**Radio-driven ward cart with a hand-sanitizer pump**

**Who and why**
- Nurses need food, water, medicine and sanitizer brought to a bed without walking in. Staff drive the cart by sight from a handset.
- An integrator fits it to one hospital and adds handset, charger and signs.

**Volume, price, maker**
- 20 a year, at about EUR 2,500 each to the integrator.
- The maker is a small joinery and metal workshop. It has no budget for moulds, and its press brake folds up to 400 mm.

**Must fit**
- The hospital's 1 l pump bottle: 86 mm across, 274 mm tall with its pump. A hand may lean on it with 150 N.
- Door guards 600 mm apart and 250 mm high, with 20 mm free on each side.
- Sills of 13 mm and ramps of 1 in 12.
- At most 700 x 700 mm on plan and 1,200 mm high, aerial included.
- Turns on the spot within a 1,000 mm circle.

**Performance**
- Carries 10 kg, up to 2 kg of it on the highest surface.
- Two surfaces for handing over, between 450 and 900 mm up.
- 0.5 m/s loaded; 12 V, 36 W on average, for 1.5 hours.
- 20 kg without load, bottle empty.

**Safety and care**
- Stop button, lost radio or flat battery: it stops and holds on the ramp.
- One person can then wheel it away without power or tools.
- It can't be driven while charging.
- Driving into a bed must not overturn it.
- Braked, it stands a push of a quarter of its weight, 1 m up.
- A litre spilled on it must not reach live parts. It is wiped with disinfectant.
- Battery and boards are changed in 15 minutes with hand tools.

## Design

## What the ward does to the cart

I allow 23 kg for the cart, 0.9 kg for the sanitizer and 10 kg for the load: just under 34 kg, so 332 N, or 83 N a wheel on four wheels. On the ramp, 332 N x 0.083 = 28 N pulls it back. The hardest steady case for the running gear is a loaded turn on an uneven floor, when two diagonal wheels carry everything: 166 N each, with 133 N of scrub at friction 0.8.

## Turning inside one metre

| Choice | Taken | Rejected |
|---|---|---|
| Steering | Four driven wheels, turned by skidding. The furthest corner is √(243² + 339²) = 417 mm from the middle: an 834 mm circle | A driven pair at one end with castors. The far deck corner swings at √(455² + 275²) = 532 mm: a 1,063 mm circle |
| Wheel support | Two ball bearings of its own for each wheel | Wheel on the gearbox's shaft. Even 25 mm from the gearbox, 166 x 0.025 + 106 x 0.05 = 9.5 N m goes into its bearings |
| Tower | Flat plywood boards | Folded sheet: its side folds would be over 600 mm long. Moulded shell: needs a mould, which 20 carts a year at EUR 2,500 can't pay back |

The door guards allow 560 mm across the direction of travel. The deck and its edge strips take 550 mm. They overhang the skirts by 25 mm, so the guards rub on the strips and spills drip clear of the switch and charge socket. The tyres run 7 mm inside the skirts, on a 444 mm track.

The wheelbase is a compromise. Skidding takes μ x 83 N x L/√(L² + T²) at each tyre. With L = 340 mm that is 2.5 N m a wheel at friction 1. With 440 mm it would be 2.9 N m, above the motor's rating, so the model has 340 mm, at the cost of stability along the travel.

## Four wheel drives

| Case, for each wheel | Needs | Has |
|---|---|---|
| Turn on the spot, friction 0.8 / 1 | 2.0 / 2.5 N m | 2.8 N m rated |
| On two diagonal wheels, friction 0.8 / 1, briefly | 4.0 / 5.0 N m | 4.4 N m current limit, too little at friction 1; gears good for 8 |
| 13 mm sill from rest | about 1.8 N m, to be tested | 2.8 N m |
| Holding on the ramp | 332 x 0.083 x 0.05 / 4 = 0.34 N m | 2 N m brake |
| Speed | 0.5 m/s | 95 rpm on 100 mm wheels = 0.5 m/s |

The hub is a hollow stub axle in two 6804 bearings, 38 mm apart. The outer one sees about 360 N, against a static rating of 2,450 N. The gearbox's shaft has 0.16 mm of clearance all round in the hub and drives it by a key, so the wheel's weight stays out of the gearbox.

Each drive hangs from an 8 mm thick aluminium angle. At the rail's edge it bends with 166 x 0.080 + 106 x 0.095 = 23 N m. Over a 68 x 8 mm section that is 32 MPa. The upright leg is milled to 5 mm under the housing's flange and to 3 mm under its spigot; the stress there is higher and must be worked out with the thicker angle.

## When it meets a bed

With the top held by a bed rail, the tyres can push with 0.8 x 234 = 187 N, and 54 N at 700 mm is enough to lift two wheels. Four legs therefore stand 76 mm beyond the axles, 18 mm off the floor. At about 13 degrees of lean two of them land, and the driving wheels lose their grip. At 0.5 m/s the unloaded cart brings ½ x 23.9 x 0.5² = 3 J. Toppling it from there takes about 10 J by estimate.

## Stopping, and wheeling it away dead

The brakes are spring-applied, so losing power sets them. The stop button and a flat battery end in that state by themselves; a lost signal does so only through the controller's firmware. One link joins the brakes' four hand levers and has a toe pedal at each end; 12.5 mm of travel frees the wheels. A swung lever also opens its brake's coil circuit, which keeps the drive relay open. The charger's plug links the socket's third pole to plus, which also keeps the relay open.

## Shelves, bottle and spills

The shelf surfaces are at 524 and 815 mm. The middle shelf is 12 mm plywood with two pockets 6 mm deep underneath, which save about 0.6 kg. With 10 kg in its middle it bends with 11.7 N m, or 3.6 MPa, against roughly 30 MPa for plywood along its face grain. Off a flat edge a sudden stop would throw a meal. At 0.5 m/s a load can climb 0.5² / (2 x 9.81) = 0.013 m at most, so a pine lip 20 mm high is glued along both open edges. It ends 15 mm short of the tower boards, and spills run off there.

The bottle stands in a sheet box on the front, above the door guards, with the radio receiver beyond a divider. The battery sits toward the rear to offset the bottle's weight. 36 W for 1.5 hours is 4.5 Ah, from a 7 Ah battery.

Electrics lie in a tray under the deck. The hatch above them closes on a gasket squeezed by a third, and four 8 mm drains lie outside the tray. Before it drains, a litre can stand 0.001 / (0.52 x 0.476) = 0.004 m deep, over the 2 mm rim of the hatch's finger hole. That hole opens beside two brakes, so it needs a plug. Leads from the tower hang in drip loops before they reach it.

## What 20 a year can pay for

| Pieces | Material | Process, and what it asks |
|---|---|---|
| Posts, rails, legs | steel S235 tube | Sawn, welded, painted; thread holes drilled in one jig after welding |
| Motor brackets | aluminium 6063-T6 angle | Sawn, milled; gearbox and housing seats bored in one set-up |
| Hubs, bearing housings | aluminium 6061-T6 | Turned; bearing seats cut in one chucking |
| Floor tray, strap, plates, link, box, ducts | aluminium 5052-H32 | Laser-cut, most folded; longest fold 380 mm |
| Deck, hatch, skirts, tower boards | plywood 6, 9, 12 mm | Routed, painted; shelves housed in grooves |
| Kerbs, shelf lips; edge strips | pine; aluminium 6063-T6 angle | Sawn, drilled, painted |
| Splash covers, pedals | PA12 | Printed from nylon powder; no tool |
| Battery pad; circuit boards | foam; FR4 | Laser-cut; etched and soldered |

Gearmotors with brakes, wheels, bearings, battery, switches, radio, bottle and pump are bought.

## Building it and getting back in

1. Weld, drill and paint the frame; set rivet nuts and glides.
2. Build each drive on its bracket and bolt it under the rails; pin on the release link.
3. Fit the tray with boards, battery and leads, then the skirts.
4. Glue and screw the tower, box and deck together; bolt them down as one.
5. Plug in the tower's leads, screw ducts over them, close box and hatch.

Eight screws free the hatch, and its 450 x 290 mm opening uncovers battery, fuse, boards and plugs. A wheel is changed with its end skirt off.

## Check against the brief

| Target | Verdict |
|---|---|
| EUR 2,500, 20 a year | Not costed: purchases and workshop hours must be added up before release. Plywood, sawn stock and four identical drives serve it |
| No moulds; folds to 400 mm | Met; longest 380 mm |
| Bottle; 150 N on its pump | Bottle fits; load to be tested |
| Door guards, 20 mm free | Met: 25 mm a side |
| Sill, ramp | Missed for daily sills: the motor brackets must be thicker. Lowest parts are 18 mm up, 5 mm over the sill; climbing to be tested |
| 700 x 700 x 1,200 mm | Met: 584 x 616 x 1,036 mm |
| 1,000 mm turning circle | Size met: 834 mm. Loaded on an uneven floor, missed at friction 1: needs stronger gearmotors |
| 10 kg, 2 kg on top | Shelf met by calculation; whole cart to be tested |
| Surfaces at 450 to 900 mm | Met: 524 and 815 mm |
| 0.5 m/s; 36 W for 1.5 h | To be tested, also with an aged battery |
| 20 kg | Missed: about 23 kg by estimate |
| Stops and holds on the ramp | Missed: a full push on the pedal from its latch can free the brakes again. Brake torque met; each way of stopping to be tested |
| Wheeled away without power or tools | To be tested; about 27 N by estimate |
| No driving on charge | To be tested |
| Not overturned by a bed | To be tested |
| Quarter-weight push at 1 m (59 N) | Missed: about 51 N sideways and 38 N along the travel |
| Spilled litre; disinfectant | Not met yet: the hatch's finger hole needs a plug; then to be tested |
| 15-minute service | To be tested |

Giving up the deck's overhang would bring the sideways figure to about 57 N, still short of the limit. Ballast would add to the mass that is already missed. The tyres must therefore move out by at least (59 - 51)/234 = 0.034 m a side, through openings in the end skirts, and the axles by (59 - 38)/234 = 0.09 m at each end. The door guards leave the tyres little more room than that, so the push must be tested. The change also needs stronger gearmotors: with a 520 mm wheelbase, two diagonal wheels take 4.7 N m, or 5.9 N m at friction 1.

Other weak spots:
- A tall bottle can still tip over the middle shelf's lip, and perhaps over the deck's 30 mm kerb. Both need a higher rail, sized for the ward's tallest bottle; until then bottles ride only in the top tray, up to its 2 kg.
- A full push on the pedal from its latch frees the brakes on the far side; they come on in mid-travel. On a ramp the cart could roll away, so a stop must end the link's return at the braked middle. Only one pedal then frees the wheels by a push; the other must do it by a pull, for a cart that died with its first pedal against a bed. Both must be worked out on the larger base, and the stop also against the levers' free play: set too early, it would hold the brakes half off.
- At the torque limit the key presses the gearbox's shaft sideways with 670 N. This must be held against the gearmotor's data.
- When an axle drops off a sill, the bracket's inside corner may come close to yield, or pass it locally. That is an estimate to be tested. Sills are daily work, so the angle must be thickened until this load leaves it clear of yield and fatigue. How far must be worked out with the larger base: tyres further out can lengthen the load's arm, and a thicker web pushes the motors inward, where their leads have no room left to bend.
- The controller's firmware is still to be written.

The model that follows has none of these changes yet. Its release waits for the firmware, for the costing, for every test still open above and for all three steps:
1. Lay out the larger base within 560 x 700 mm, add the higher rails and the finger hole's plug, and redo the sums for motors, bed, spills and mass.
2. Rework brake link and brackets, and try them on ramp and sill.
3. Ask the buyer: may the cart weigh 23 kg, plus what the larger base adds?

design.py (build123d, millimetres) builds the pieces and their assembly, and ends with product, the parts list, where each made piece names the folder of its shop programs. Its other words: bodies: what moves as one, the first standing still; joins: how the copies of a body hold; joints: a tree, each at 0 in the pose drawn; holds_by: the pair that keeps a setting, or hand, or load; stops: copies that meet at the end of a range; loops: pins that close a linkage; rolls: how it runs on the floor; springs: their two ends; cables: drawn only; order: each copy with the way it comes from, and how far; show: about six seconds of the product at work; along: threaded on before the wire is fixed; carries: the load of its use; yearly: how many are made in a year; spec: the ratings, loads, sizes and flows of such a product; drives: what moves each axis; tools: tool points with their payload. Part 1 of 3:

FILE: design.py
"""Radio-driven ward cart with a sanitizer pump: a plywood tower on a welded frame, four driven wheels, skid steering."""
import math

from build123d import *


# ---- Base
BASE_W = 570
BASE_D = 500  # over the skirts
SKIRT_Z, SKIRT_T = 65, 6
DECK_Z, PLY = 200, 12  # PLY: deck, middle shelf and tray sides
LEDGE = 23  # the deck beyond the end skirts
FRAME_TOP = DECK_Z - PLY
SKIRT_H = FRAME_TOP - SKIRT_Z
DECK_D = BASE_D + 2 * LEDGE
SIDE_SKIRT_L = BASE_D - 2 * SKIRT_T - 4  # the seams take up the welded frame's scatter
WINDOW_X, WINDOW_Z, WINDOW_W, WINDOW_H, WINDOW_R = 171, 118, 33, 27, 3
PLATE_W, PLATE_H = 56, 44  # behind the window
PLATE_SCREWS = [(-22, 16), (22, -16)]
SPLASH_T, SPLASH_W, SPLASH_D = 1.5, 35, 38  # cover behind each plate
SPLASH_FLOOR = [(-13.5, -20), (-7.5, -26)]  # its floor passes over the tyre, and steps up behind the switch's body
INSERT_D, INSERT_L, SPLASH_BOSS_D, SPLASH_BOSS_L, SPLASH_DRAIN = 4, 5, 8, 8, 4
SWITCH_W, SWITCH_H = 28, 22  # panel cut-out of a KCD4 rocker switch
SOCKET_D, SOCKET_FLATS, SOCKET_PLAY, SOCKET_L = 13, 12, 0.2, 16  # SP13 charge socket in the rear skirt: its M13 x 1 thread and its depth
SOCKET_POLES = [(2.2, -1.3), (0, 2.5), (-2.2, -1.3)]  # minus, plus, inhibit
HATCH_W, HATCH_D, HATCH_T, HATCH_R, HATCH_LAP = 500, 340, 6, 35, 25  # uncovers every screw and plug of the floor tray
HATCH_SCREW_IN, HATCH_SCREW_X, HATCH_SCREW_Y = 16, 120, 112
GASKET_W, GASKET_T, GASKET_GROOVE_W, GASKET_GROOVE = 6, 3, 8, 2  # the hatch squeezes it by a third and then seats on the lap
FINGER, FINGER_HOLE = (-190, 0), 30  # beyond the floor tray's end; its grommet stands proud of a spill
DECK_DRAIN_X, DECK_DRAIN_Y, DECK_DRAIN_D = 250, 215, 8  # clear of tyres and electrics
TNUT_D = 5.5
STRIP_T, LEDGE_STRIP, SIDE_STRIP = 2, (25, 14), (8, 35)  # aluminium angles, flat leg and upright leg
LEDGE_SCREW_X, LEDGE_SCREW_Y, LEDGE_PILOT_DEPTH = (-255, -85, 85, 255), DECK_D / 2 - 11, 8.5

# ---- Welded frame
TUBE, TUBE_T, TUBE_R = 20, 1.2, 2
DRIVE_RAIL_W, DRIVE_RAIL_T, DRIVE_RAIL_R, RAIL_NUT_OFF = 30, 2, 3, 7  # the wheel brackets are bolted inboard of its middle, and bear on its outer edge
POST_X, POST_Y = BASE_W / 2 - SKIRT_T - TUBE / 2, BASE_D / 2 - SKIRT_T - TUBE / 2
POST_Z = 70
POST_L, SIDE_RAIL_L, DRIVE_RAIL_L = FRAME_TOP - POST_Z, 2 * POST_Y - TUBE, 2 * POST_X - TUBE
TOP_RAIL_Z, LOW_RAIL_Z, DRIVE_RAIL_Y = FRAME_TOP - TUBE / 2, 105, 130
RIVET_NUT_D, RIVET_NUT_L, RIVET_NUT_HEAD, RIVET_NUT_SUNK = 7, 12, 8, 0.1  # the thin head lies under the tube's face
RIVET_NUT_SINK = RIVET_NUT_HEAD + 2 * RIVET_NUT_SUNK
END_SCREW_Z = (86, 143)
SIDE_BOLT_Y, SIDE_SCREW_Y, DECK_BOLT_Y = (-200, 0, 200), (-200, 200), (-140, 140)
DECK_BOLT_HOLE, DECK_WASHER = 7, (5.3, 15, 1.2)  # the bolts float 1 each way in kerb and deck
VENT_D = 3
# Anti-tip legs under the drive rails' ends. They pass a 13 mm sill; at 13 degrees of lean the cart stands on two of them and the driving wheels lose their grip
LEG_X, GLIDE_Z, GLIDE_T, GLIDE_L = 246, 18, 5, 12
LEG_Z = GLIDE_Z + GLIDE_T
LEG_L = LOW_RAIL_Z - TUBE / 2 - LEG_Z

# ---- Tower
PANEL_Y, PANEL_T = 247, 9  # outer faces; panels, arches and top shelf
INNER_Y, PANEL_MID = PANEL_Y - PANEL_T, PANEL_Y - PANEL_T / 2
GROOVE, DADO, WOOD_FIT = 3, 3, 0.4
FOOT_Z, SHELF_Z, TRAY_Z, TOP_Z = DECK_Z - GROOVE, 524, 815, 1000
PANEL_H = TRAY_Z - FOOT_Z
SHOULDER_W, SHELF_W = 344, 450
SHELF_POCKET, SHELF_POCKET_R, SHELF_POCKET_DEPTH, SHELF_RIB = (180, 410), 12, 6, 30  # two lightening pockets in the middle shelf's underside
SHELF_L, SIDE_STRIP_L = 2 * (INNER_Y + DADO), 2 * (INNER_Y - 1)
ARCH_R, ARCH_W, ARCH_H = 170, SHOULDER_W - 2 * PLY, TOP_Z - TRAY_Z
TRAY_SIDE_H, TRAY_SIDE_X = 60, (SHOULDER_W - PLY) / 2
KERB_W, KERB_H = 18, 30
SHELF_LIP, SHELF_LIP_X = (12, 2 * (INNER_Y - 15), 20), 215  # on the middle shelf's open edges; spills run off past its ends
SHELF_SCREW_X, TRAY_SCREW_X = 209, 145
FOOT_SCREW_X, TRAY_FLOOR_SCREW_Y, ARCH_SCREW_H = (-220, -75, 75, 220), (-160, 0, 160), (15, 45)
WOOD_SCREW_L, PILOT_DEPTH, FINE_SCREW_L, FINE_PILOT_DEPTH, TOP_PILOT_DEPTH = 30, 24.5, 25, 17, 20
WOOD_SCREW, FINE_SCREW = (3.2, 6, 2.1), (2.7, 5, 1.8)  # clearance, head and pilot of the 3 and the 2.5 mm screw
LEAD_Y, LEAD_SLOT = INNER_Y - 8, (24, 10)  # passes the plugs of the tower's leads through deck and shelf
DUCT_T, DUCT_W, DUCT_H, DUCT_FOOT, DUCT_GAP = 1, 28, 14, 28, 0.5
COVER_W, COVER_H, COVER_FOOT, COVER_L = 44, 35, 36, 68  # over the stop's contact block and the receiver lead's bend
DUCT_SCREW, DUCT_SCREW_L, DUCT_PILOT_DEPTH, DUCT_SCREW_IN = (3.2, 2), 6.5, 6.5, (6, 15)  # clearance and pilot; from the foot's edge and from its end
COVER_Z = TRAY_Z - PANEL_T - DUCT_GAP - COVER_L
LOWER_DUCT_L, UPPER_DUCT_L = SHELF_Z - PLY - DECK_Z - 2 * DUCT_GAP, COVER_Z - SHELF_Z - 2 * DUCT_GAP
# height of the middle, length, reach of the feet: lower duct, upper duct, cover
DUCTS = [(DECK_Z + DUCT_GAP + LOWER_DUCT_L / 2, LOWER_DUCT_L, DUCT_FOOT), (SHELF_Z + DUCT_GAP + UPPER_DUCT_L / 2, UPPER_DUCT_L, DUCT_FOOT), (COVER_Z + COVER_L / 2, COVER_L, COVER_FOOT)]
STOP_Z, STOP_HOLE = 765, 22.3  # IEC 60947-5-1 mounting hole in the rear panel
STOP_NOTCH, STOP_OVER_NOTCH = 3.2, 24.1  # that hole's key notch
STOP_KEY_Y = STOP_OVER_NOTCH - (STOP_HOLE + STOP_NOTCH) / 2
STOP_RECESS_D, STOP_GRIP, STOP_BLOCK = 50, 5, (34, 36, 34)  # the button clamps a wall of 1 to 6

# ---- Raised box; its own origin is the middle of its lower rear edge
BOX_X, BOX_Z, BOX_W, BOX_H, BOX_D = -108, 740, 270, 160, 92
SHEET_T = 1.5  # aluminium sheet, bent with an inside radius of one thickness
BOX_FLANGE, RIVET_IN, RIVET_HOLE, RIVET_MATE_HOLE = 18, 12, 3.1, 3.5
SIDE_RIVET_Z, FLOOR_RIVET_X, DIVIDER_RIVET_Y = (30, 110), (-118, 20, 118), (-70, -30)
BOX_SCREWS = [(x, z) for x in (-38, 108) for z in (46, 135)]
BOX_LEAD, BOX_LEAD_HOLE, PANEL_LEAD_HOLE = (-BOX_X, 20), 20, 26  # the grommet passes the plug of the receiver's lead
DIVIDER_X, LID_GAP, LID_LIP = -29, 1, 35
DIVIDER_SCREW_X = DIVIDER_X + RIVET_IN
LID_Z = BOX_H + LID_GAP
LID_SCREW_Y, LID_SCREW_Z = -33, 134
BOTTLE_X, BOTTLE_D, BOTTLE_H, NECK_D, NECK_H = -74, 86, 222, 28, 17  # 28/410 neck
DRAIN, DRAIN_D = (-108, -76), 6  # beside the bottle
CLEAT_X, CLEAT_Y, CLEAT_L, CLEAT_PITCH = SHEET_T - BOX_W / 2, -54, 60, 42
PUMP_STROKE, PUMP_SEAT, PUMP_PISTON = 12, -38, -10
ANTENNA_X, ANTENNA_H, KNUCKLE_Z = 90, 133, 37
SMA_D, SMA_PITCH, ANTENNA_HOLE = 6.35, 25.4 / 36, 6.6  # SMA bulkhead thread, 1/4-36 UNS
RECEIVER_X, RECEIVER_Z, RECEIVER, TAPE_T = 30, 125, (47, 26, 15), 1  # on the box's back, just under the lid
BOX_CLIP_X, BOX_CLIP_Z = 88, 82

# ---- Wheel drives; z runs outward along the axle from the housing's seat in the bracket, y is up
WHEEL_D, RIM_D, WHEEL_BASE, SPOKES = 100, 84, 340, 8
TYRE_W, TRACK, BRACKET_Y = 30, 444, 170  # the tyres run just inside the end skirts, against tipping sideways
BRACKET_T, BRACKET_W, BRACKET_H, BRACKET_REACH, BRACKET_BOLT_X = 8, 68, 70, 60, 27  # aluminium angle
FLANGE_SEAT_W, FLANGE_SEAT = 61, 3  # milled into the bracket for the bearing housing's flange, and open at the lower edge
BRACKET_WEB = BRACKET_T - FLANGE_SEAT
BRACKET_TOP, BRACKET_BOLT_IN = LOW_RAIL_Z - TUBE / 2 - WHEEL_D / 2, BRACKET_Y + FLANGE_SEAT - DRIVE_RAIL_Y + RAIL_NUT_OFF
RECESS_D, RECESS = 46, 2  # in the bracket, for the bearing housing's spigot; bored in line with the gearbox's seat
GEARBOX_D, GEARBOX_L, CAN_L, BRAKE_D, BRAKE_L = 42, 52, 66, 38, 24  # 42 mm planetary gearmotor with its brake
MOTOR_L = GEARBOX_L + CAN_L + BRAKE_L
MOTOR_PCD, MOTOR_THREAD_L, BOSS_D, BOSS_L = 35, 10, 25, 2
COLLAR_D, COLLAR_L, SHAFT_D, SHAFT_L = 15, 3, 12, 27
KEY_W, KEY_L, KEY_SEAT, KEYWAY, KEY_TIGHT = 4, 18, 2.5, 1.8, 0.02  # parallel key DIN 6885 A; its depth in shaft and hub, and the shaft's P9 seat
KEY_Z = (COLLAR_L + SHAFT_L) / 2
HUB_BORE, KEYWAY_W = SHAFT_D + 0.3, KEY_W + 0.2  # shaft and key float in the hub: the key drives it, and only its own bearings centre it
COUNTERBORE_D, COUNTERBORE_Z = 16.5, 24  # in the hub beyond the shaft's end; the keyway runs out in it
# Each hub runs in two sealed ball bearings 6804, one at the bracket and one inside the wheel
BEARING_BORE, BEARING_D, BEARING_W, INNER_RING_D, SEAL_D = 20, 32, 7, 23.8, 28.4
BEARING_Z = (2, 40)
HOUSING_END = BEARING_Z[1] + BEARING_W
HOUSING_D, HOUSING_BORE, HOUSING_FLANGE_D, HOUSING_FLANGE_T, HOUSING_PCD = 37, 29, 60, 5, 52
SPIGOT_D, SPIGOT_L, RELIEF_D = RECESS_D - 0.02, RECESS - 0.2, 43  # the relief clears the motor screws' heads
JOURNAL_D, HUB_Z, HUB_SHOULDER_D, HUB_FLANGE_D, HUB_FLANGE_T, WHEEL_Z = BEARING_BORE + 0.01, -1, 23.5, 40, 6, 55  # the journals are k5
WAIST_D = BEARING_BORE - 0.2  # the outer bearing slides freely from one journal to the other
CIRCLIP_GROOVE_D, CIRCLIP_GROOVE_W, CIRCLIP_T = 19, 1.3, 1.2  # DIN 471
CIRCLIP_Z = BEARING_Z[0] - 0.1 - CIRCLIP_GROOVE_W
PILOT_D, PILOT_L, WHEEL_PCD, WEB_T = 20, 5, 30, 6
HUB_END, HUB_PILOT_D = WHEEL_Z + PILOT_L, PILOT_D - 0.1
EDGE, FINE_EDGE = 0.5, 0.3  # lead-in chamfers

# ---- Brake release
# Each brake has a hand lever that hangs straight down while it brakes, and latches free when swung either way. One link joins all four, with a toe pedal at each end.
# Pushing a pedal in frees the wheels, with or without power; off its latch the link springs back to the middle. The levers' free play takes up the axles' scatter.
LEVER_L, LEVER_W, LEVER_T, LEVER_IN, LEVER_SWING = 25, 10, 3, 2, 30  # LEVER_IN: from the brake's end
LEVER_Y, LINK_Z = BRACKET_Y - BRACKET_WEB - MOTOR_L + LEVER_IN, WHEEL_D / 2 - LEVER_L
PIN_D, PIN_HEAD, PIN_L, PIN_PLAY, PIN_HOLE = 5, (8, 1.5), 65, 0.5, 5.2
PIN_FLOAT = 3  # each lever slides outward on the pin as its bracket gives, so the pin carries none of the cart's weight
PIN_GRIP, E_CLIP = 2 * (LEVER_Y + LEVER_T + PIN_FLOAT), (4, 9, 0.7)  # DIN 6799: groove, outside, thickness
LINK_T, LINK_W, LINK_RISE, LINK_CRANK, LINK_END = 4, 14, 18, (182, 220), 246
SPACER_D, SPACER_L = 8, 22
PEDAL, PEDAL_SOCKET, PEDAL_FIT = (6, 60, 26), (22, 12, 22), 0.3  # the pad stands behind the legs, which meet a step or wall first
PEDAL_SCREW_X = -PEDAL_SOCKET[0] / 2

# ---- Floor tray and electrics; the tray's origin is on its underside, under the cart's middle
FLOOR_Z, FLOOR_X0, FLOOR_X1, FLOOR_W, FLOOR_LIP = 80, -150, 230, 216, 14
FLOOR_RISE, FLOOR_REACH = LOW_RAIL_Z + TUBE / 2 - FLOOR_Z, DRIVE_RAIL_Y + DRIVE_RAIL_W / 2
FLOOR_TOP = FLOOR_Z + SHEET_T
FLOOR_SCREW_X = (-100, 100)
GROMMET_X, FLOOR_GROMMET_HOLE = 120, 26  # each passes the plugs of two motor leads
BATTERY, PAD_T = (151, 65, 94), 10  # 12 V 7 Ah block on soft closed-cell foam
BATTERY_Y = 72  # at the tray's rear wall, against the weight of box and bottle
BATTERY_TAB_X, BATTERY_TAB_Y = 62, 22
STRAP_T, STRAP_W, STRAP_GAP, STRAP_SCREW_X, STRAP_END, STRAP_EAR, STRAP_EAR_W = 2, 24, 2, 90, 99, 14, 40
STRAP_SQUEEZE = 3  # of the pad, which takes up the battery's tolerance
STRAP_H = PAD_T - STRAP_SQUEEZE + BATTERY[2]
FUSE_X, FUSE_Y, FUSE_EAR = 150, -90, 14
STANDOFF_L, PCB_T, PCB_R, PCB_HOLE = 8, 1.6, 3, 3.2
CONTROL_X, CONTROL_Y, CONTROL_SIZE, CONTROL_HOLES = 178, 15, (84, 160), [(x, y) for x in (-37, 37) for y in (-75, 0, 75)]
DRIVER_Y, DRIVER_SIZE, DRIVER_HOLES = (-72, 0), (80, 56), [(x, y) for x in (-35, 35) for y in (-23, 23)]
CLIP_Y, CLIP_LOOP, CLIPS = 124, 4.5, [(40, -1, 0), (130, -1, 0), (WINDOW_X, -1, 90), (-135, 1, 0), (-70, 1, 0), (40, 1, 0), (130, 1, 0)]  # x, side, angle
# insulated receptacles for tabs of 6.3 x 0.8 (DIN 46244) and leads of 4 mm2: length of tab gripped, width, length, barrel
TAB_GRIP, RECEPTACLE_W, RECEPTACLE_L, BARREL_D = 7, 9.5, 23, 6
FLAG_Z, FLAG_L = 3.5, 12  # a flag receptacle's barrel lies across the tab's end
# keyed connectors, mated: poles, pitch, length, width, height, hole in the board
PLUGS = {"XT60": (2, 7.2, 15.6, 8.2, 24, 4.5), "XT30": (2, 5, 10.2, 5.2, 16, 1.8), "VH3": (3, 3.96, 11.9, 8.5, 16.5, 1.7), "VH4": (4, 3.96, 15.8, 8.5, 16.5, 1.7),
         "XH2": (2, 2.5, 7.4, 5.8, 10, 1), "XH4": (4, 2.5, 12.4, 5.8, 10, 0.95), "XH8": (8, 2.5, 22.4, 5.8, 10, 0.95)}
PLUG_IN, PLUG_OUT, PLUG_GRIP = 5, 5, 0.05  # of a loose XH plug: in its socket, proud of it, and how far it springs the socket open
# on the boards: kind, x, y, angle
CONTROL_PLUGS = {"battery": ("XT60", -14, -70, 0), "switch": ("XT60", 12, -70, 0), "front power": ("XT30", -24, -51, 0), "rear power": ("XT30", -24, -37, 0),
                 "front signal": ("XH8", -35, 18, 90), "rear signal": ("XH8", -35, 44, 90), "stop": ("XH2", -22, 58, 0), "receiver": ("XH4", 35, 18, 90), "charge": ("VH3", -24, 72, 0)}
DRIVER_PLUGS = {"power": ("XT30", 0, -4, 0), "signal": ("XH8", 0, 22, 0), "motor 1": ("VH4", -22, -20, 0), "motor 2": ("VH4", 22, -20, 0)}

# ---- Fasteners, by thread
CLEAR = {3: 3.4, 4: 4.5, 5: 5.5}
LOOSE = {3: 4, 4: 5.5, 5: 6.5}  # where a pattern crosses bends or glued joints; the frame is drilled after welding
TAP_DRILL = {3: 2.5, 4: 3.3, 5: 4.2}
SINK = {3: 6.72, 4: 8.96, 5: 11.2}  # ISO 10642
CLINCH_HOLE, CLINCH_BODY = {3: 4.2, 4: 5.4}, {3: (6.3, 1.5), 4: (7.9, 2)}

UP, DOWN, LEFT, RIGHT, FRONT, BACK = (0, 0, 1), (0, 0, -1), (-1, 0, 0), (1, 0, 0), (0, -1, 0), (0, 1, 0)
STANDING, HANGING = (Align.CENTER, Align.CENTER, Align.MIN), (Align.CENTER, Align.CENTER, Align.MAX)
SIDES = (-1, 1)


def circle_of(diameter, angles, y=0):
    return [(diameter / 2 * math.cos(math.radians(a)), y + diameter / 2 * math.sin(math.radians(a))) for a in angles]


def foot_holes(length, foot):
    """In the feet of a duct, across and along from its middle."""
    return [(a * (foot - DUCT_SCREW_IN[0]), b * (length / 2 - DUCT_SCREW_IN[1])) for b in SIDES for a in SIDES]


# ---- Hole patterns, each in its piece's own coordinates
MOTOR_SCREWS = circle_of(MOTOR_PCD, range(45, 360, 90))
BRACKET_MOTOR_SCREWS = circle_of(MOTOR_PCD, range(45, 360, 90), BRACKET_TOP)
BRACKET_BOLTS = [(s * BRACKET_BOLT_X, BRACKET_T, BRACKET_BOLT_IN) for s in SIDES]
WHEEL_SCREWS = circle_of(WHEEL_PCD, range(45, 360, 90))
HOUSING_SCREWS = circle_of(HOUSING_PCD, range(45, 360, 90))
BRACKET_HOUSING_SCREWS = circle_of(HOUSING_PCD, range(45, 360, 90), BRACKET_TOP)
RAIL_VENT = ((0, 0, -TUBE / 2), DOWN)
POST_NUTS = [((0, -TUBE / 2, z - POST_Z), FRONT) for z in END_SCREW_Z]
TOP_RAIL_NUTS = [((TUBE / 2, y, 0), RIGHT) for y in SIDE_BOLT_Y] + [((0, y, TUBE / 2), UP) for y in DECK_BOLT_Y]
LOW_RAIL_NUTS = [((TUBE / 2, y, 0), RIGHT) for y in SIDE_SCREW_Y]
DRIVE_RAIL_NUTS = [((a * WHEEL_BASE / 2 + b * BRACKET_BOLT_X, -RAIL_NUT_OFF, -TUBE / 2), DOWN) for a in SIDES for b in SIDES] + [((x, RAIL_NUT_OFF, TUBE / 2), UP) for x in FLOOR_SCREW_X]
WINDOW = (WINDOW_X, WINDOW_Z - SKIRT_Z)
END_SKIRT_SCREWS = [(s * POST_X, z - SKIRT_Z) for s in SIDES for z in END_SCREW_Z]
WINDOW_SCREWS = [(WINDOW[0] + x, WINDOW[1] + y) for x, y in PLATE_SCREWS]
SIDE_SKIRT_BOLTS = [(y, TOP_RAIL_Z - SKIRT_Z) for y in SIDE_BOLT_Y]
SIDE_SKIRT_SCREWS = [(y, LOW_RAIL_Z - SKIRT_Z) for y in SIDE_SCREW_Y]
DECK_BOLTS = [(s * POST_X, y) for s in SIDES for y in DECK_BOLT_Y]
FOOT_SCREWS = [(x, s * PANEL_MID) for s in SIDES for x in FOOT_SCREW_X]
LEDGE_SCREWS = [(x, s * LEDGE_SCREW_Y) for s in SIDES for x in LEDGE_SCREW_X]
LEDGE_STRIP_HOLES = [(x, DECK_D / 2 + STRIP_T - LEDGE_SCREW_Y) for x in LEDGE_SCREW_X]
SIDE_STRIP_HOLES = [((y, 0, DECK_Z + STRIP_T - TOP_RAIL_Z), FRONT) for y in SIDE_BOLT_Y]
LEAD_SLOTS = [(0, s * LEAD_Y) for s in SIDES]
SHELF_POCKETS = [(s * (SHELF_POCKET[0] + SHELF_RIB) / 2, 0) for s in SIDES]
HATCH_SCREWS = [(a * x, b * y) for x, y in ((HATCH_SCREW_X, HATCH_D / 2 - HATCH_SCREW_IN), (HATCH_W / 2 - HATCH_SCREW_IN, HATCH_SCREW_Y)) for a in SIDES for b in SIDES]
DECK_DRAINS = [(a * DECK_DRAIN_X, b * DECK_DRAIN_Y) for a in SIDES for b in SIDES]
DUCT_SCREWS = [(x, z + y - FOOT_Z) for z, length, foot in DUCTS for x, y in foot_holes(length, foot)]
HOUSINGS = [(SHELF_Z, PLY), (TRAY_Z, PANEL_T)]  # top face and thickness of the shelves
PANEL_SCREWS = [(s * x, z - FOOT_Z) for x, z in ((POST_X, DECK_Z + KERB_H / 2), (SHELF_SCREW_X, SHELF_Z - PLY / 2)) for s in SIDES]
PANEL_TOP_SCREWS = [(s * TRAY_SCREW_X, PANEL_H - PANEL_T / 2) for s in SIDES]
PANEL_BOX_SCREWS = [(BOX_X + x, BOX_Z + z - FOOT_Z) for x, z in BOX_SCREWS if BOX_Z + z < TRAY_Z]
ARCH_BOX_SCREWS = [(BOX_X + x, BOX_Z + z - TRAY_Z) for x, z in BOX_SCREWS if BOX_Z + z > TRAY_Z]
PANEL_LEAD, PANEL_STOP = (0, BOX_Z + BOX_LEAD[1] - FOOT_Z), (0, STOP_Z - FOOT_Z)
PANEL_STOP_KEY = (0, STOP_Z + STOP_KEY_Y - FOOT_Z)
TRAY_FLOOR_SCREWS = [(s * TRAY_SIDE_X, y) for s in SIDES for y in TRAY_FLOOR_SCREW_Y]
TRAY_SIDE_SCREWS = [(s * PANEL_MID, h) for s in SIDES for h in ARCH_SCREW_H]
# pilot holes in edges: mouth, outward direction
PANEL_PILOTS = [((x, 0, PANEL_T / 2), FRONT) for x in FOOT_SCREW_X]
SHELF_PILOTS = [((a * SHELF_SCREW_X, b * SHELF_L / 2, PLY / 2), (0, b, 0)) for a in SIDES for b in SIDES]
TOP_SHELF_PILOTS = [((a * TRAY_SCREW_X, b * SHELF_L / 2, PANEL_T / 2), (0, b, 0)) for a in SIDES for b in SIDES]
ARCH_PILOTS = [((s * ARCH_W / 2, h, PANEL_T / 2), (s, 0, 0)) for s in SIDES for h in ARCH_SCREW_H]
TRAY_SIDE_PILOTS = [((y, 0, PLY / 2), FRONT) for y in TRAY_FLOOR_SCREW_Y]
KERB_PILOTS = [((0, s * INNER_Y, KERB_H / 2), (0, s, 0)) for s in SIDES]
FLOOR_SCREWS = [(x, s * (DRIVE_RAIL_Y + RAIL_NUT_OFF)) for s in SIDES for x in FLOOR_SCREW_X]
FLOOR_GROMMETS = [(s * GROMMET_X, 0) for s in SIDES]
FLOOR_NUTS = [(-STRAP_SCREW_X, BATTERY_Y), (STRAP_SCREW_X, BATTERY_Y), (FUSE_X, FUSE_Y + FUSE_EAR)]
STANDOFFS = [(CONTROL_X + x, CONTROL_Y + y) for x, y in CONTROL_HOLES] + [(x, middle + y) for middle in DRIVER_Y for x, y in DRIVER_HOLES]


def on(point, outward):
    """The place of a hole or fastener on a face."""
    return Plane(origin=point, z_dir=outward).location


def level(spots, z, outward=UP):
    return [on((x, y, z), outward) for x, y in spots]


def half_section(*corners):
    """Half the section of a round piece, as (radius, z)."""
    with BuildSketch(Plane.XZ) as section:
        Polygon(*corners, align=None)
    return section.sketch


def fold(plane, width, t, *corners):
    """One band of a folded sheet: its middle runs through the corners on the plane, and it is width wide, half to each side."""
    return plane, width, t, corners


def hat(foot, wall, crown, t):
    return [(-foot, t / 2), (-wall, t / 2), (-wall, crown), (wall, crown), (wall, t / 2), (foot, t / 2)]


def folded(plane, width, t, corners):
    """The band's section, with square bends of inside radius t, and half its width."""
    points = [Vector(c) for c in corners]
    ways = [(b - a).normalized() for a, b in zip(points, points[1:])]
    normals = [Vector(-w.Y, w.X) for w in ways]
    shifts = [normals[0], *(a + b for a, b in zip(normals, normals[1:])), normals[-1]]
    with BuildSketch(plane) as section:
        Polygon(*[p - n * t / 2 for p, n in zip(points, shifts)], *[p + n * t / 2 for p, n in zip(points, shifts)][::-1], align=None)
        for p, a, b in zip(points[1:], ways, ways[1:]):
            fillet(section.vertices().sort_by_distance(p + (b - a) * t / 2)[0], t)
            fillet(section.vertices().sort_by_distance(p - (b - a) * t / 2)[0], 2 * t)
    return section.sketch, width / 2


# ======== Frame
def frame_tube(plane, length, nuts=(), vent=None, width=TUBE, wall=TUBE_T, r=TUBE_R):
    """A rail is shut at both ends by its welds, and has a vent. The rivet nuts' holes are drilled in the welded frame."""
    with BuildPart() as tube:
        with BuildSketch(plane):
            RectangleRounded(width, TUBE, r)
            RectangleRounded(width - 2 * wall, TUBE - 2 * wall, r - wall, mode=Mode.SUBTRACT)
        extrude(amount=length / 2, both=True)
        if vent:
            with Locations(on(*vent)):
                Hole(VENT_D / 2, 2 * wall)
        if nuts:
            with Locations(*[on(*nut) for nut in nuts]):
                CounterSinkHole(RIVET_NUT_D / 2, RIVET_NUT_SINK / 2, 2 * wall, 90)
    return tube.part


def make_post():
    return frame_tube(Plane.XY.offset(POST_L / 2), POST_L, POST_NUTS)


def make_top_rail():
    return frame_tube(Plane.XZ, SIDE_RAIL_L, TOP_RAIL_NUTS, RAIL_VENT)


def make_lower_rail():
    return frame_tube(Plane.XZ, SIDE_RAIL_L, LOW_RAIL_NUTS, RAIL_VENT)


def make_drive_rail():
    return frame_tube(Plane.YZ, DRIVE_RAIL_L, DRIVE_RAIL_NUTS, RAIL_VENT, DRIVE_RAIL_W, DRIVE_RAIL_T, DRIVE_RAIL_R)


def make_anti_tip_leg():
    return frame_tube(Plane.XY.offset(LEG_L / 2), LEG_L)


def make_leg_glide():
    """z = 0 is the tube's end. Without the ribs that grip the tube"""
    with BuildPart() as glide:
        with BuildSketch():
            RectangleRounded(TUBE, TUBE, TUBE_R)
        extrude(amount=-GLIDE_T)
        fillet(glide.edges().group_by(Axis.Z)[0], 1.5)
        with BuildSketch():
            RectangleRounded(TUBE - 2 * TUBE_T, TUBE - 2 * TUBE_T, TUBE_R - TUBE_T)
            Rectangle(TUBE - 8, TUBE - 8, mode=Mode.SUBTRACT)
        extrude(amount=GLIDE_L)
    return glide.part


# ======== Wheel drive
def make_motor_bracket():
    """Its origin is the angle's outer corner; it centres the gearbox by its boss, and the bearing housing by its spigot."""
    t = BRACKET_T
    with BuildPart() as bracket:
        extrude(angle_section(Plane.YZ, BRACKET_H, BRACKET_REACH, t), BRACKET_W / 2, both=True)
        with BuildSketch():
            SlotCenterPoint((0, BRACKET_H), (0, BRACKET_TOP), FLANGE_SEAT_W)
        extrude(amount=FLANGE_SEAT, mode=Mode.SUBTRACT)
        with Locations(on((0, BRACKET_TOP, FLANGE_SEAT), DOWN)):
            Hole(RECESS_D / 2, RECESS)
        chamfer(bracket.edges(Select.LAST).filter_by(GeomType.CIRCLE).sort_by(Axis.Z)[0], FINE_EDGE)
        with Locations((0, BRACKET_TOP, t)):
            Hole(BOSS_D / 2, t)
        for spots, d in ((BRACKET_MOTOR_SCREWS, CLEAR[4]), (BRACKET_HOUSING_SCREWS, 3)):
            with Locations(*level(spots, t)):
                Hole(d / 2, t)
        with Locations(*[on(bolt, BACK) for bolt in BRACKET_BOLTS]):
            Hole(CLEAR[5] / 2, t)
    return bracket.part


def make_bearing_housing():
    """The outer rings slide into H7 seats, against the shoulder between them."""
    e, seat, (first, second) = FINE_EDGE, BEARING_D / 2, BEARING_Z
    with BuildPart() as housing:
        revolve(half_section((RELIEF_D / 2, -SPIGOT_L), (SPIGOT_D / 2 - e, -SPIGOT_L), (SPIGOT_D / 2, e - SPIGOT_L), (SPIGOT_D / 2, 0), (HOUSING_FLANGE_D / 2 - e, 0), (HOUSING_FLANGE_D / 2, e),
                             (HOUSING_FLANGE_D / 2, HOUSING_FLANGE_T - e), (HOUSING_FLANGE_D / 2 - e, HOUSING_FLANGE_T), (HOUSING_D / 2, HOUSING_FLANGE_T), (HOUSING_D / 2, HOUSING_END - e),
                             (HOUSING_D / 2 - e, HOUSING_END), (seat + e, HOUSING_END), (seat, HOUSING_END - e), (seat, second), (HOUSING_BORE / 2, second),
                             (HOUSING_BORE / 2, first + BEARING_W), (seat, first + BEARING_W), (seat, first + e), (seat + e, first), (RELIEF_D / 2, first)), Axis.Z)
        with Locations(*HOUSING_SCREWS):
            Hole(CLEAR[3] / 2)
    return housing.part


def make_bearing_outer_ring():
    """With its balls and seals."""
    with BuildPart() as ring:
        Cylinder(BEARING_D / 2, BEARING_W, align=STANDING)
        Hole(INNER_RING_D / 2 + 0.05)
        with Locations(on((0, 0, 0), DOWN), on((0, 0, BEARING_W), UP)):
            Hole(SEAL_D / 2, 0.3)
    return ring.part


def make_hub():
    """A hollow stub axle. Its shoulder and a circlip hold it in the inner rings, so the wheel's thrust ends in the housing."""
    e, bore, journal, back = EDGE, HUB_BORE / 2, JOURNAL_D / 2, WHEEL_Z - HUB_FLANGE_T
    near, far = BEARING_Z[0] + BEARING_W, BEARING_Z[1]
    with BuildPart() as hub:
        revolve(half_section((bore + e, HUB_Z), (journal - FINE_EDGE, HUB_Z), (journal, HUB_Z + FINE_EDGE), (journal, near), (WAIST_D / 2, near + e), (WAIST_D / 2, far - e),
                             (journal, far), (journal, HOUSING_END), (HUB_SHOULDER_D / 2, HOUSING_END), (HUB_SHOULDER_D / 2, back),
                             (HUB_FLANGE_D / 2 - e, back), (HUB_FLANGE_D / 2, back + e), (HUB_FLANGE_D / 2, WHEEL_Z - e), (HUB_FLANGE_D / 2 - e, WHEEL_Z), (HUB_PILOT_D / 2, WHEEL_Z),
                             (HUB_PILOT_D / 2, HUB_END - e), (HUB_PILOT_D / 2 - e, HUB_END), (bore, HUB_END), (bore, HUB_Z + e)), Axis.Z)
        with Locations((0, 0, HUB_END)):
            CounterSinkHole(COUNTERBORE_D / 2, COUNTERBORE_D / 2 + FINE_EDGE, HUB_END - COUNTERBORE_Z, 90)
        with BuildSketch(Plane.XY.offset(CIRCLIP_Z)):
            Circle(HUB_SHOULDER_D / 2)
            Circle(CIRCLIP_GROOVE_D / 2, mode=Mode.SUBTRACT)
        extrude(amount=CIRCLIP_GROOVE_W, mode=Mode.SUBTRACT)
        with Locations(*level(WHEEL_SCREWS, WHEEL_Z)):
            Hole(4 / 2, HUB_FLANGE_T)
        with BuildSketch(Plane.XY.offset(HUB_Z)):
            Rectangle(SHAFT_D / 2 + KEYWAY, KEYWAY_W, align=(Align.MIN, Align.CENTER))
        extrude(amount=COUNTERBORE_Z - HUB_Z, mode=Mode.SUBTRACT)
    return hub.part


def make_hub_circlip():
    r = CIRCLIP_GROOVE_D / 2
    with BuildPart() as clip:
        with BuildSketch():
            Circle(r + 2.4)
            with Locations((0, r + 1.5)):
                RectangleRounded(10, 4.5, 1.5)
                with GridLocations(6, 0, 2, 1):
                    Circle(0.9, mode=Mode.SUBTRACT)
                Rectangle(2, 8, mode=Mode.SUBTRACT)
            Circle(r, mode=Mode.SUBTRACT)
        extrude(amount=CIRCLIP_T)
    return clip.part


def make_hub_cap():
    """Shuts the counterbore, which squeezes its two ribs."""
    with BuildPart() as cap:
        Cylinder(9.5, 1.5, align=STANDING)
        fillet(cap.edges().group_by(Axis.Z)[-1], 1)
        Cylinder(COUNTERBORE_D / 2 - 0.3, 8, align=HANGING)
        with Locations((0, 0, -3), (0, 0, -6)):
            Cylinder(COUNTERBORE_D / 2 + 0.15, 1)
        Cylinder(COUNTERBORE_D / 2 - 1.5, 8, align=HANGING, mode=Mode.SUBTRACT)
    return cap.part


def lever_outline(z, *swings):
    """The brake's hand lever, which hangs from the motor's axis, at those angles."""
    with BuildSketch(Plane.XY.offset(z)) as outline:
        for swing in swings:
            with PolarLocations(LEVER_L / 2, 1, swing - 90):
                SlotCenterToCenter(LEVER_L, LEVER_W)
    return outline.sketch


def make_gearmotor():
    """Gearbox, motor and brake, with a flying four-core lead out of the brake's end; z = 0 is the mounting face."""
    with BuildPart() as motor:
        Cylinder(GEARBOX_D / 2, GEARBOX_L, align=HANGING)
        Cylinder(GEARBOX_D / 2 - EDGE, GEARBOX_L + CAN_L, align=HANGING)
        Cylinder(BRAKE_D / 2, MOTOR_L, align=HANGING)
        fillet(motor.edges().sort_by(Axis.Z)[0], 1.5)
        Cylinder(BOSS_D / 2 - 0.01, BOSS_L, align=STANDING)
        Hole(COLLAR_D / 2 + 0.02, 12)
        with Locations(*MOTOR_SCREWS):
            Hole(4 / 2, MOTOR_THREAD_L)
        extrude(lever_outline(LEVER_IN - MOTOR_L - 0.1, -LEVER_SWING, -LEVER_SWING / 2, 0, LEVER_SWING / 2, LEVER_SWING), LEVER_T + 0.2, mode=Mode.SUBTRACT)
    return motor.part


def make_brake_lever():
    with BuildPart() as lever:
        extrude(lever_outline(LEVER_IN - MOTOR_L, 0), LEVER_T)
        with Locations((0, -LEVER_L, LEVER_IN + LEVER_T - MOTOR_L)):
            Hole(PIN_HOLE / 2, LEVER_T)
    return lever.part


def key_outline(tight=0):
    """A round-ended key along the shaft, on the floor of its seat."""
    with BuildSketch(Plane.YZ.offset(SHAFT_D / 2 - KEY_SEAT)) as outline:
        with Locations((0, KEY_Z)):
            SlotOverall(KEY_L, KEY_W - tight, rotation=90)
    return outline.sketch


def make_gearmotor_shaft():
    r = SHAFT_D / 2 - 0.01
    with BuildPart() as shaft:
        revolve(half_section((0, -11.9), (COLLAR_D / 2, -11.9), (COLLAR_D / 2, COLLAR_L), (r, COLLAR_L), (r, SHAFT_L - EDGE), (r - EDGE, SHAFT_L), (0, SHAFT_L)), Axis.Z)
        extrude(key_outline(KEY_TIGHT), KEY_W, mode=Mode.SUBTRACT)
    return shaft.part


def make_shaft_key():
    with BuildPart() as key:
        extrude(key_outline(), KEY_W)
    return key.part


def make_wheel_centre():
    rim, half = RIM_D / 2, TYRE_W / 2 - 1
    web = BRACKET_Y + WHEEL_Z - TRACK / 2
    with BuildPart() as wheel:
        revolve(half_section((rim - 5, -half), (rim, -half), (rim, half), (rim - 5, half), (rim - 3, 0)), Axis.Z)
        with BuildSketch(Plane.XY.offset(web)):
            Circle(HUB_FLANGE_D / 2 + 2.5)
            with PolarLocations((rim - 1) / 2, SPOKES, 180 / SPOKES):
                Rectangle(rim - 1, 5)
        extrude(amount=half - 2 - web)
        with Locations((0, 0, web + WEB_T)):
            Cylinder(HUB_FLANGE_D / 2, half, align=STANDING, mode=Mode.SUBTRACT)
        Hole(PILOT_D / 2)
        with Locations(*WHEEL_SCREWS):
            Hole(CLEAR[4] / 2)
    return wheel.part


def make_tyre():
    with BuildPart() as tyre:
        Cylinder(WHEEL_D / 2, TYRE_W)
        fillet(tyre.edges().filter_by(GeomType.CIRCLE), 4)
        Hole(RIM_D / 2)
        with Locations((0, 0, -5), (0, 0, 5)):
            Torus(WHEEL_D / 2, 1, mode=Mode.SUBTRACT)
    return tyre.part


# ======== Brake release
def make_release_link():
    """Lies flat, with its origin between the two pins; its ends are cranked up to the pedals."""
    h, (low, high) = LINK_W / 2, LINK_CRANK
    lean = h * math.tan(math.atan2(LINK_RISE, high - low) / 2)
    half = [(low + lean, -h), (high + lean, LINK_RISE - h), (LINK_END, LINK_RISE - h), (LINK_END, LINK_RISE + h), (high - lean, LINK_RISE + h), (low - lean, h)]
    with BuildPart() as link:
        with BuildSketch() as outline:
            Polygon(*half, *[(-x, y) for x, y in reversed(half)], align=None)
            fillet(outline.vertices(), 3)
            with GridLocations(WHEEL_BASE, 0, 2, 1):
                Circle(PIN_HOLE / 2, mode=Mode.SUBTRACT)
            with Locations(*[(s * (LINK_END + PEDAL_SCREW_X), LINK_RISE) for s in SIDES]):
                Circle(CLEAR[4] / 2, mode=Mode.SUBTRACT)
        extrude(amount=LINK_T)
    return link.part


def make_release_pedal():
    """Its origin is on the link's end, which bears on the back of the pad."""
    with BuildPart() as pedal:
        Box(*PEDAL, align=(Align.MIN, Align.CENTER, Align.CENTER))
        fillet(pedal.edges().filter_by(Axis.X), 6)
        fillet(pedal.edges().group_by(Axis.X)[-1], 2)
        Box(*PEDAL_SOCKET, align=(Align.MAX, Align.CENTER, Align.CENTER))
        fillet(pedal.edges(Select.LAST).filter_by(Axis.Z).group_by(Axis.X)[-1], 4)
        Box(PEDAL_SOCKET[0], LINK_T + PEDAL_FIT, LINK_W + PEDAL_FIT, align=(Align.MAX, Align.CENTER, Align.CENTER), mode=Mode.SUBTRACT)
        with Locations(on((PEDAL_SCREW_X, 0, 0), FRONT)):
            Hole(CLEAR[4] / 2)
    return pedal.part


def make_release_pin():
    """z = 0 is under its head."""
    r, (head, high), (groove, _, clip) = PIN_D / 2 - 0.02, PIN_HEAD, E_CLIP
    with BuildPart() as pin:
        revolve(half_section((0, high), (head / 2, high), (head / 2, 0), (r, 0), (r, -PIN_GRIP), (groove / 2, -PIN_GRIP), (groove / 2, -PIN_GRIP - clip - 0.05), (r, -PIN_GRIP - clip - 0.05),
                             (r, EDGE - PIN_L), (r - EDGE, -PIN_L), (0, -PIN_L)), Axis.Z)
    return pin.part


def make_e_clip():
    groove, outside, t = E_CLIP
    with BuildPart() as clip:
        with BuildSketch():
            Circle(outside / 2)
            Circle(groove / 2, mode=Mode.SUBTRACT)
            Rectangle(outside, 0.84 * groove, align=(Align.MIN, Align.CENTER), mode=Mode.SUBTRACT)
        extrude(amount=t)
    return clip.part


# ======== Floor tray and what it carries
def floor_tray_bands(t=SHEET_T):
    wall, top, left, right = (FLOOR_W + t) / 2, FLOOR_RISE + t / 2, FLOOR_X0 - 1.5 * t, FLOOR_X1 + 1.5 * t
    return [fold(Plane.XZ, FLOOR_W - 2 * t, t, (left, FLOOR_LIP), (left, t / 2), (right, t / 2), (right, FLOOR_LIP)),
            fold(Plane.YZ.offset((FLOOR_X0 + FLOOR_X1) / 2), FLOOR_X1 - FLOOR_X0, t, (-FLOOR_REACH, top), (-wall, top), (-wall, t / 2), (wall, t / 2), (wall, top), (FLOOR_REACH, top))]


def make_floor_tray():
    with BuildPart() as tray:
        for band in floor_tray_bands():
            extrude(*folded(*band), both=True)
        for spots, d in ((FLOOR_SCREWS, LOOSE[5]), (FLOOR_GROMMETS, FLOOR_GROMMET_HOLE), (FLOOR_NUTS, CLINCH_HOLE[4]), (STANDOFFS, CLINCH_HOLE[3])):
            with Locations(*spots):
                Hole(d / 2)
    return tray.part


def battery_strap_bands(t=STRAP_T):
    top, leg, ear = STRAP_H + t / 2, BATTERY[0] / 2 + STRAP_GAP + t / 2, BATTERY[1] / 2 + STRAP_GAP + t / 2
    return [fold(Plane.YZ, STRAP_EAR_W, t, (-ear, STRAP_H - STRAP_EAR), (-ear, top), (ear, top), (ear, STRAP_H - STRAP_EAR)), fold(Plane.XZ, STRAP_W, t, *hat(STRAP_END, leg, top, t))]


def make_battery_strap():
    """Its ears keep the battery from sliding sideways."""
    with BuildPart() as strap:
        for band in battery_strap_bands():
            extrude(*folded(*band), both=True)
        with GridLocations(2 * STRAP_SCREW_X, 0, 2, 1):
            Hole(CLEAR[4] / 2)
    return strap.part


def make_battery_pad():
    with BuildPart() as pad:
        with BuildSketch():
            RectangleRounded(BATTERY[0], BATTERY[1], 3)
        extrude(amount=PAD_T)
    return pad.part


def make_battery():
    with BuildPart() as battery:
        with BuildSketch():
            RectangleRounded(BATTERY[0], BATTERY[1], 3)
        extrude(amount=BATTERY[2])
        with Locations(*[(BATTERY_TAB_X, s * BATTERY_TAB_Y, BATTERY[2]) for s in SIDES]):
            Box(2, 6.3, 4, align=STANDING)
            with Locations((4, 0, 4)):
                Box(10, 6.3, 0.8)
    return battery.part


def make_fuse_holder():
    with BuildPart() as holder:
        Box(36, 16, 22, align=STANDING)
        with BuildSketch():
            with Locations((0, FUSE_EAR / 2)):
                SlotCenterToCenter(FUSE_EAR, 12, rotation=90)
        extrude(amount=2.5)
        with Locations((0, FUSE_EAR)):
            Hole(CLEAR[4] / 2)
        with Locations((0, 0, 14)):
            Box(52, 6.3, 0.8)
        with Locations((0, 0, 22)):
            with GridLocations(9.3, 0, 2, 1):
                Box(5.4, 0.6, 7, align=HANGING, mode=Mode.SUBTRACT)
    return holder.part


def make_fuse():
    """ATO blade fuse, ISO 8820-3."""
    with BuildPart() as fuse:
        Box(19, 4, 12, align=STANDING)
        with Locations((0, 0, 11)):
            Box(19, 5, 2)
        with GridLocations(9.3, 0, 2, 1):
            Box(5.2, 0.65, 6.5, align=HANGING)
    return fuse.part


def bare_board(size, holes, plugs):
    with BuildPart() as board:
        with BuildSketch():
            RectangleRounded(*size, PCB_R)
        extrude(amount=PCB_T)
        with Locations(*holes):
            Hole(PCB_HOLE / 2)
        for kind, x, y, angle in plugs.values():
            poles, pitch, *_, hole = PLUGS[kind]
            with Locations(Location((x, y), angle)):
                with GridLocations(pitch, 0, poles, 1):
                    Hole(hole / 2)
    return board.part

def make_control_board():
    return bare_board(CONTROL_SIZE, CONTROL_HOLES, CONTROL_PLUGS)


def make_driver_board():
    return bare_board(DRIVER_SIZE, DRIVER_HOLES, DRIVER_PLUGS)


def make_connector(kind):
    """The cut corners key it. Only the socket is soldered and the plug pulls out; both are one piece here"""
    poles, pitch, length, width, height, hole = PLUGS[kind]
    with BuildPart() as connector:
        Box(length, width, 0.6 * height, align=STANDING)
        Box(length - 1, width - 1, height, align=STANDING)
        chamfer(connector.edges().filter_by(Axis.Z).group_by(Axis.X)[0], 0.8)
        with GridLocations(pitch, 0, poles, 1):
            Cylinder(hole / 2 - 0.1, PCB_T + 1.5, align=HANGING)
    return connector.part


def plug_section(kind, plane, under=0):
    """The cut corners key it."""
    _, _, length, width, *_ = PLUGS[kind]
    with BuildSketch(plane) as section:
        Rectangle(length - 1 - under, width - 1 - under)
        chamfer(section.vertices().group_by(Axis.X)[0], 0.8)
    return section.sketch


def make_plug(kind):
    """Crimped on its lead; z = 0 is the socket's mouth."""
    with BuildPart() as plug:
        extrude(plug_section(kind, Plane.XY.offset(-PLUG_IN)), PLUG_IN + PLUG_OUT)
    return plug.part


def make_receptacle(flag):
    """Crimped on its lead; z = 0 is the end of the tab that it grips."""
    with BuildPart() as receptacle:
        with BuildSketch(Plane.XY.offset(-TAB_GRIP)):
            RectangleRounded(RECEPTACLE_W, 4, 1.5)
        extrude(amount=TAB_GRIP + 3)
        with Locations(on((-RECEPTACLE_W / 2 - 1, 0, FLAG_Z), RIGHT) if flag else (0, 0, 3)):
            Cylinder(BARREL_D / 2, FLAG_L + RECEPTACLE_W / 2 + 1 if flag else RECEPTACLE_L - TAB_GRIP - 3, align=STANDING)
        with Locations((0, 0, 0.4)):
            Box(6.5, 0.75, TAB_GRIP + 0.4, align=HANGING, mode=Mode.SUBTRACT)
    return receptacle.part


def make_grommet(hole, sheet):
    """Pushed in with its conical lip first."""
    r = hole / 2
    with BuildPart() as grommet:
        revolve(half_section((r - 2, -2), (r - 0.5, -2), (r + 1, -0.5), (r + 1, 0), (r, 0), (r, sheet), (r + 2, sheet), (r + 2, sheet + 2), (r - 2, sheet + 2)), Axis.Z)
    return grommet.part


def make_cable_clip():
    """Its loop snaps open for the leads, and is drawn shut"""
    with BuildPart() as clip:
        Box(20, 20, 2, align=STANDING)
        with BuildSketch(Plane.YZ):
            with Locations((0, CLIP_LOOP)):
                RectangleRounded(17, 8, 2.5)
                RectangleRounded(14, 5, 1, mode=Mode.SUBTRACT)
        extrude(amount=4, both=True)
    return clip.part


# ======== Skirts and deck; boards lie flat, outer face up
def make_end_skirt():
    with BuildPart() as skirt:
        Box(BASE_W, SKIRT_H, SKIRT_T, align=(Align.CENTER, Align.MIN, Align.MIN))
        with BuildSketch():
            with Locations(WINDOW):
                RectangleRounded(WINDOW_W, WINDOW_H, WINDOW_R)
        extrude(amount=SKIRT_T, mode=Mode.SUBTRACT)
        for spots, d in ((END_SKIRT_SCREWS, 5), (WINDOW_SCREWS, 3)):
            with Locations(*level(spots, SKIRT_T)):
                CounterSinkHole(CLEAR[d] / 2, SINK[d] / 2, SKIRT_T, 90)
    return skirt.part


def make_side_skirt():
    with BuildPart() as skirt:
        Box(SIDE_SKIRT_L, SKIRT_H, SKIRT_T, align=(Align.CENTER, Align.MIN, Align.MIN))
        with Locations(*SIDE_SKIRT_BOLTS):
            Hole(LOOSE[5] / 2)
        with Locations(*level(SIDE_SKIRT_SCREWS, SKIRT_T)):
            CounterSinkHole(CLEAR[5] / 2, SINK[5] / 2, SKIRT_T, 90)
    return skirt.part


def make_switch_plate():
    with BuildPart() as plate:
        with BuildSketch():
            RectangleRounded(PLATE_W, PLATE_H, 3)
            Rectangle(SWITCH_W, SWITCH_H, mode=Mode.SUBTRACT)
        extrude(amount=-SHEET_T)
        with Locations(*PLATE_SCREWS):
            Hole(CLEAR[3] / 2)
    return plate.part


def socket_section(play=0):
    """The flats keep the charge socket from turning."""
    with BuildSketch() as section:
        Circle((SOCKET_D + play) / 2)
        Rectangle(SOCKET_FLATS + play, 2 * SOCKET_D, mode=Mode.INTERSECT)
    return section.sketch


def make_socket_plate():
    with BuildPart() as plate:
        with BuildSketch():
            RectangleRounded(PLATE_W, PLATE_H, 3)
        extrude(amount=-SHEET_T)
        extrude(socket_section(SOCKET_PLAY), -SHEET_T, mode=Mode.SUBTRACT)
        with Locations(*PLATE_SCREWS):
            Hole(CLEAR[3] / 2)
    return plate.part


def make_splash_cover():
    """Keeps the tyre's spray and grit off the terminals; the leads leave by its open top. z = 0 is the skirt's inner face."""
    t, top, face = SPLASH_T, PLATE_H / 2, -SHEET_T
    (low, start), (high, end) = SPLASH_FLOOR
    with BuildPart() as cover:
        with BuildSketch(Plane.XY.offset(face)):
            RectangleRounded(PLATE_W, PLATE_H, 3)
        extrude(amount=-t)
        with Locations(*level(PLATE_SCREWS, face)):
            Cylinder(SPLASH_BOSS_D / 2, SPLASH_BOSS_L, align=HANGING)
        for wall, mode in ((0, Mode.ADD), (t, Mode.SUBTRACT)):
            with BuildSketch(Plane.YZ):
                Polygon((top, face), (low + wall, face), (low + wall, start + wall / 2), (high + wall, end + wall / 2), (high + wall, wall - SPLASH_D), (top, wall - SPLASH_D), align=None)
            extrude(amount=SPLASH_W / 2 - wall, both=True, mode=mode)
        with Locations(*level(PLATE_SCREWS, face)):
            Hole(INSERT_D / 2, INSERT_L + 1.5)
        with Locations(on((0, low, face - SPLASH_DRAIN), FRONT)):
            Hole(SPLASH_DRAIN / 2, t)
    return cover.part


def hatch_outline(inward, z=0):
    """The rebate's wall, or a line so far inside it."""
    with BuildSketch(Plane.XY.offset(z)) as outline:
        RectangleRounded(HATCH_W - 2 * inward, HATCH_D - 2 * inward, HATCH_R - inward)
    return outline.sketch


def make_deck():
    with BuildPart() as deck:
        Box(BASE_W, DECK_D, PLY, align=STANDING)
        with BuildSketch(Plane.XY.offset(PLY)):
            with GridLocations(0, 2 * PANEL_MID, 1, 2):
                Rectangle(BASE_W, PANEL_T + WOOD_FIT)
        extrude(amount=-GROOVE, mode=Mode.SUBTRACT)
        extrude(hatch_outline(0, PLY), -HATCH_T, mode=Mode.SUBTRACT)
        extrude(hatch_outline(0, PLY) - hatch_outline(GASKET_GROOVE_W, PLY), -HATCH_T - GASKET_GROOVE, mode=Mode.SUBTRACT)
        extrude(hatch_outline(HATCH_LAP), PLY, mode=Mode.SUBTRACT)
        with BuildSketch():
            with Locations(*LEAD_SLOTS):
                SlotOverall(*LEAD_SLOT)
        extrude(amount=PLY, mode=Mode.SUBTRACT)
        for spots, d in ((DECK_BOLTS, DECK_BOLT_HOLE), (HATCH_SCREWS, TNUT_D), (DECK_DRAINS, DECK_DRAIN_D)):
            with Locations(*spots):
                Hole(d / 2)
        with Locations(*level(LEDGE_SCREWS, PLY)):
            Hole(FINE_SCREW[2] / 2, LEDGE_PILOT_DEPTH)
        with Locations(*level(FOOT_SCREWS, 0, DOWN)):
            CounterSinkHole(FINE_SCREW[0] / 2, FINE_SCREW[1] / 2, PLY, 90)
    return deck.part


def make_hatch():
    with BuildPart() as hatch:
        extrude(hatch_outline(0.5), HATCH_T)
        with Locations(*level(HATCH_SCREWS, HATCH_T)):
            CounterSinkHole(CLEAR[4] / 2, SINK[4] / 2, HATCH_T, 90)
        with Locations(FINGER):
            Hole(FINGER_HOLE / 2)
    return hatch.part


def make_hatch_gasket():
    """One length of strip, stuck into the groove and butted; drawn at its free height."""
    inward = (GASKET_GROOVE_W - GASKET_W) / 2
    with BuildPart() as gasket:
        extrude(hatch_outline(inward), GASKET_T)
        extrude(hatch_outline(inward + GASKET_W), GASKET_T, mode=Mode.SUBTRACT)
    return gasket.part


def angle_section(plane, flat, upright, t=STRIP_T):
    """An angle with its outer corner at the origin: the flat leg runs along the plane's x, the upright one along its y."""
    with BuildSketch(plane) as section:
        Polygon((0, 0), (flat, 0), (flat, t), (t, t), (t, upright), (0, upright), align=None)
    return section.sketch


def make_ledge_strip():
    with BuildPart() as strip:
        extrude(angle_section(Plane.YZ, *LEDGE_STRIP), BASE_W / 2, both=True)
        with Locations(*level(LEDGE_STRIP_HOLES, 0, DOWN)):
            CounterSinkHole(FINE_SCREW[0] / 2, FINE_SCREW[1] / 2, STRIP_T, 90)
    return strip.part


def make_side_strip():
    with BuildPart() as strip:
        extrude(angle_section(Plane.YZ, *SIDE_STRIP), SIDE_STRIP_L / 2, both=True)
        with Locations(*[on(*bolt) for bolt in SIDE_STRIP_HOLES]):
            Hole(LOOSE[5] / 2, STRIP_T)
    return strip.part


def make_kerb():
    with BuildPart() as kerb:
        Box(KERB_W, 2 * INNER_Y, KERB_H, align=STANDING)
        with Locations(*[(0, y, KERB_H) for y in DECK_BOLT_Y]):
            Hole(DECK_BOLT_HOLE / 2)
        with Locations(*[on(*pilot) for pilot in KERB_PILOTS]):
            Hole(WOOD_SCREW[2] / 2, PILOT_DEPTH)
    return kerb.part


# ======== Tower
def tower_panel(holes):
    """Both shelves are housed in its inner face. holes: spots, diameter, and depth from that face."""
    with BuildPart() as panel:
        with BuildSketch():
            Polygon((-BASE_W / 2, 0), (BASE_W / 2, 0), (SHOULDER_W / 2, PANEL_H), (-SHOULDER_W / 2, PANEL_H), align=None)
        extrude(amount=PANEL_T)
        with BuildSketch():
            for z, t in HOUSINGS:
                with Locations((0, z - t - FOOT_Z)):
                    Rectangle(BASE_W, t + WOOD_FIT, align=(Align.CENTER, Align.MIN))
        extrude(amount=DADO, mode=Mode.SUBTRACT)
        for spots, (clear, head, _) in ((PANEL_SCREWS, WOOD_SCREW), (PANEL_TOP_SCREWS, FINE_SCREW)):
            with Locations(*level(spots, PANEL_T)):
                CounterSinkHole(clear / 2, head / 2, PANEL_T, 90)
        with Locations(*[on(*pilot) for pilot in PANEL_PILOTS]):
            Hole(FINE_SCREW[2] / 2, FINE_PILOT_DEPTH)
        for spots, d, depth in [(DUCT_SCREWS, DUCT_SCREW[1], DUCT_PILOT_DEPTH), *holes]:
            with Locations(*spots):
                Hole(d / 2, depth)
    return panel.part


def make_front_panel():
    return tower_panel([(PANEL_BOX_SCREWS, LOOSE[4], PANEL_T), ([PANEL_LEAD], PANEL_LEAD_HOLE, PANEL_T)])


def make_rear_panel():
    return tower_panel([([PANEL_STOP_KEY], STOP_NOTCH, PANEL_T), ([PANEL_STOP], STOP_HOLE, PANEL_T), ([PANEL_STOP], STOP_RECESS_D, PANEL_T - STOP_GRIP)])


def shelf_pocket(spot):
    with BuildSketch() as pocket:
        with Locations(spot):
            RectangleRounded(*SHELF_POCKET, SHELF_POCKET_R)
    return pocket.sketch


def make_middle_shelf():
    with BuildPart() as shelf:
        Box(SHELF_W, SHELF_L, PLY, align=STANDING)
        with BuildSketch():
            with Locations(*LEAD_SLOTS):
                SlotOverall(*LEAD_SLOT)
        extrude(amount=PLY, mode=Mode.SUBTRACT)
        for spot in SHELF_POCKETS:
            extrude(shelf_pocket(spot), SHELF_POCKET_DEPTH, mode=Mode.SUBTRACT)
        with Locations(*[on(*pilot) for pilot in SHELF_PILOTS]):
            Hole(WOOD_SCREW[2] / 2, PILOT_DEPTH)
    return shelf.part


def make_shelf_lip():
    with BuildPart() as lip:
        Box(*SHELF_LIP, align=STANDING)
    return lip.part


def make_top_shelf():
    with BuildPart() as shelf:
        Box(SHOULDER_W, SHELF_L, PANEL_T, align=STANDING)
        with Locations(*level(TRAY_FLOOR_SCREWS, 0, DOWN)):
            CounterSinkHole(WOOD_SCREW[0] / 2, WOOD_SCREW[1] / 2, PANEL_T, 90)
        with Locations(*[on(*pilot) for pilot in TOP_SHELF_PILOTS]):
            Hole(FINE_SCREW[2] / 2, TOP_PILOT_DEPTH)
    return shelf.part
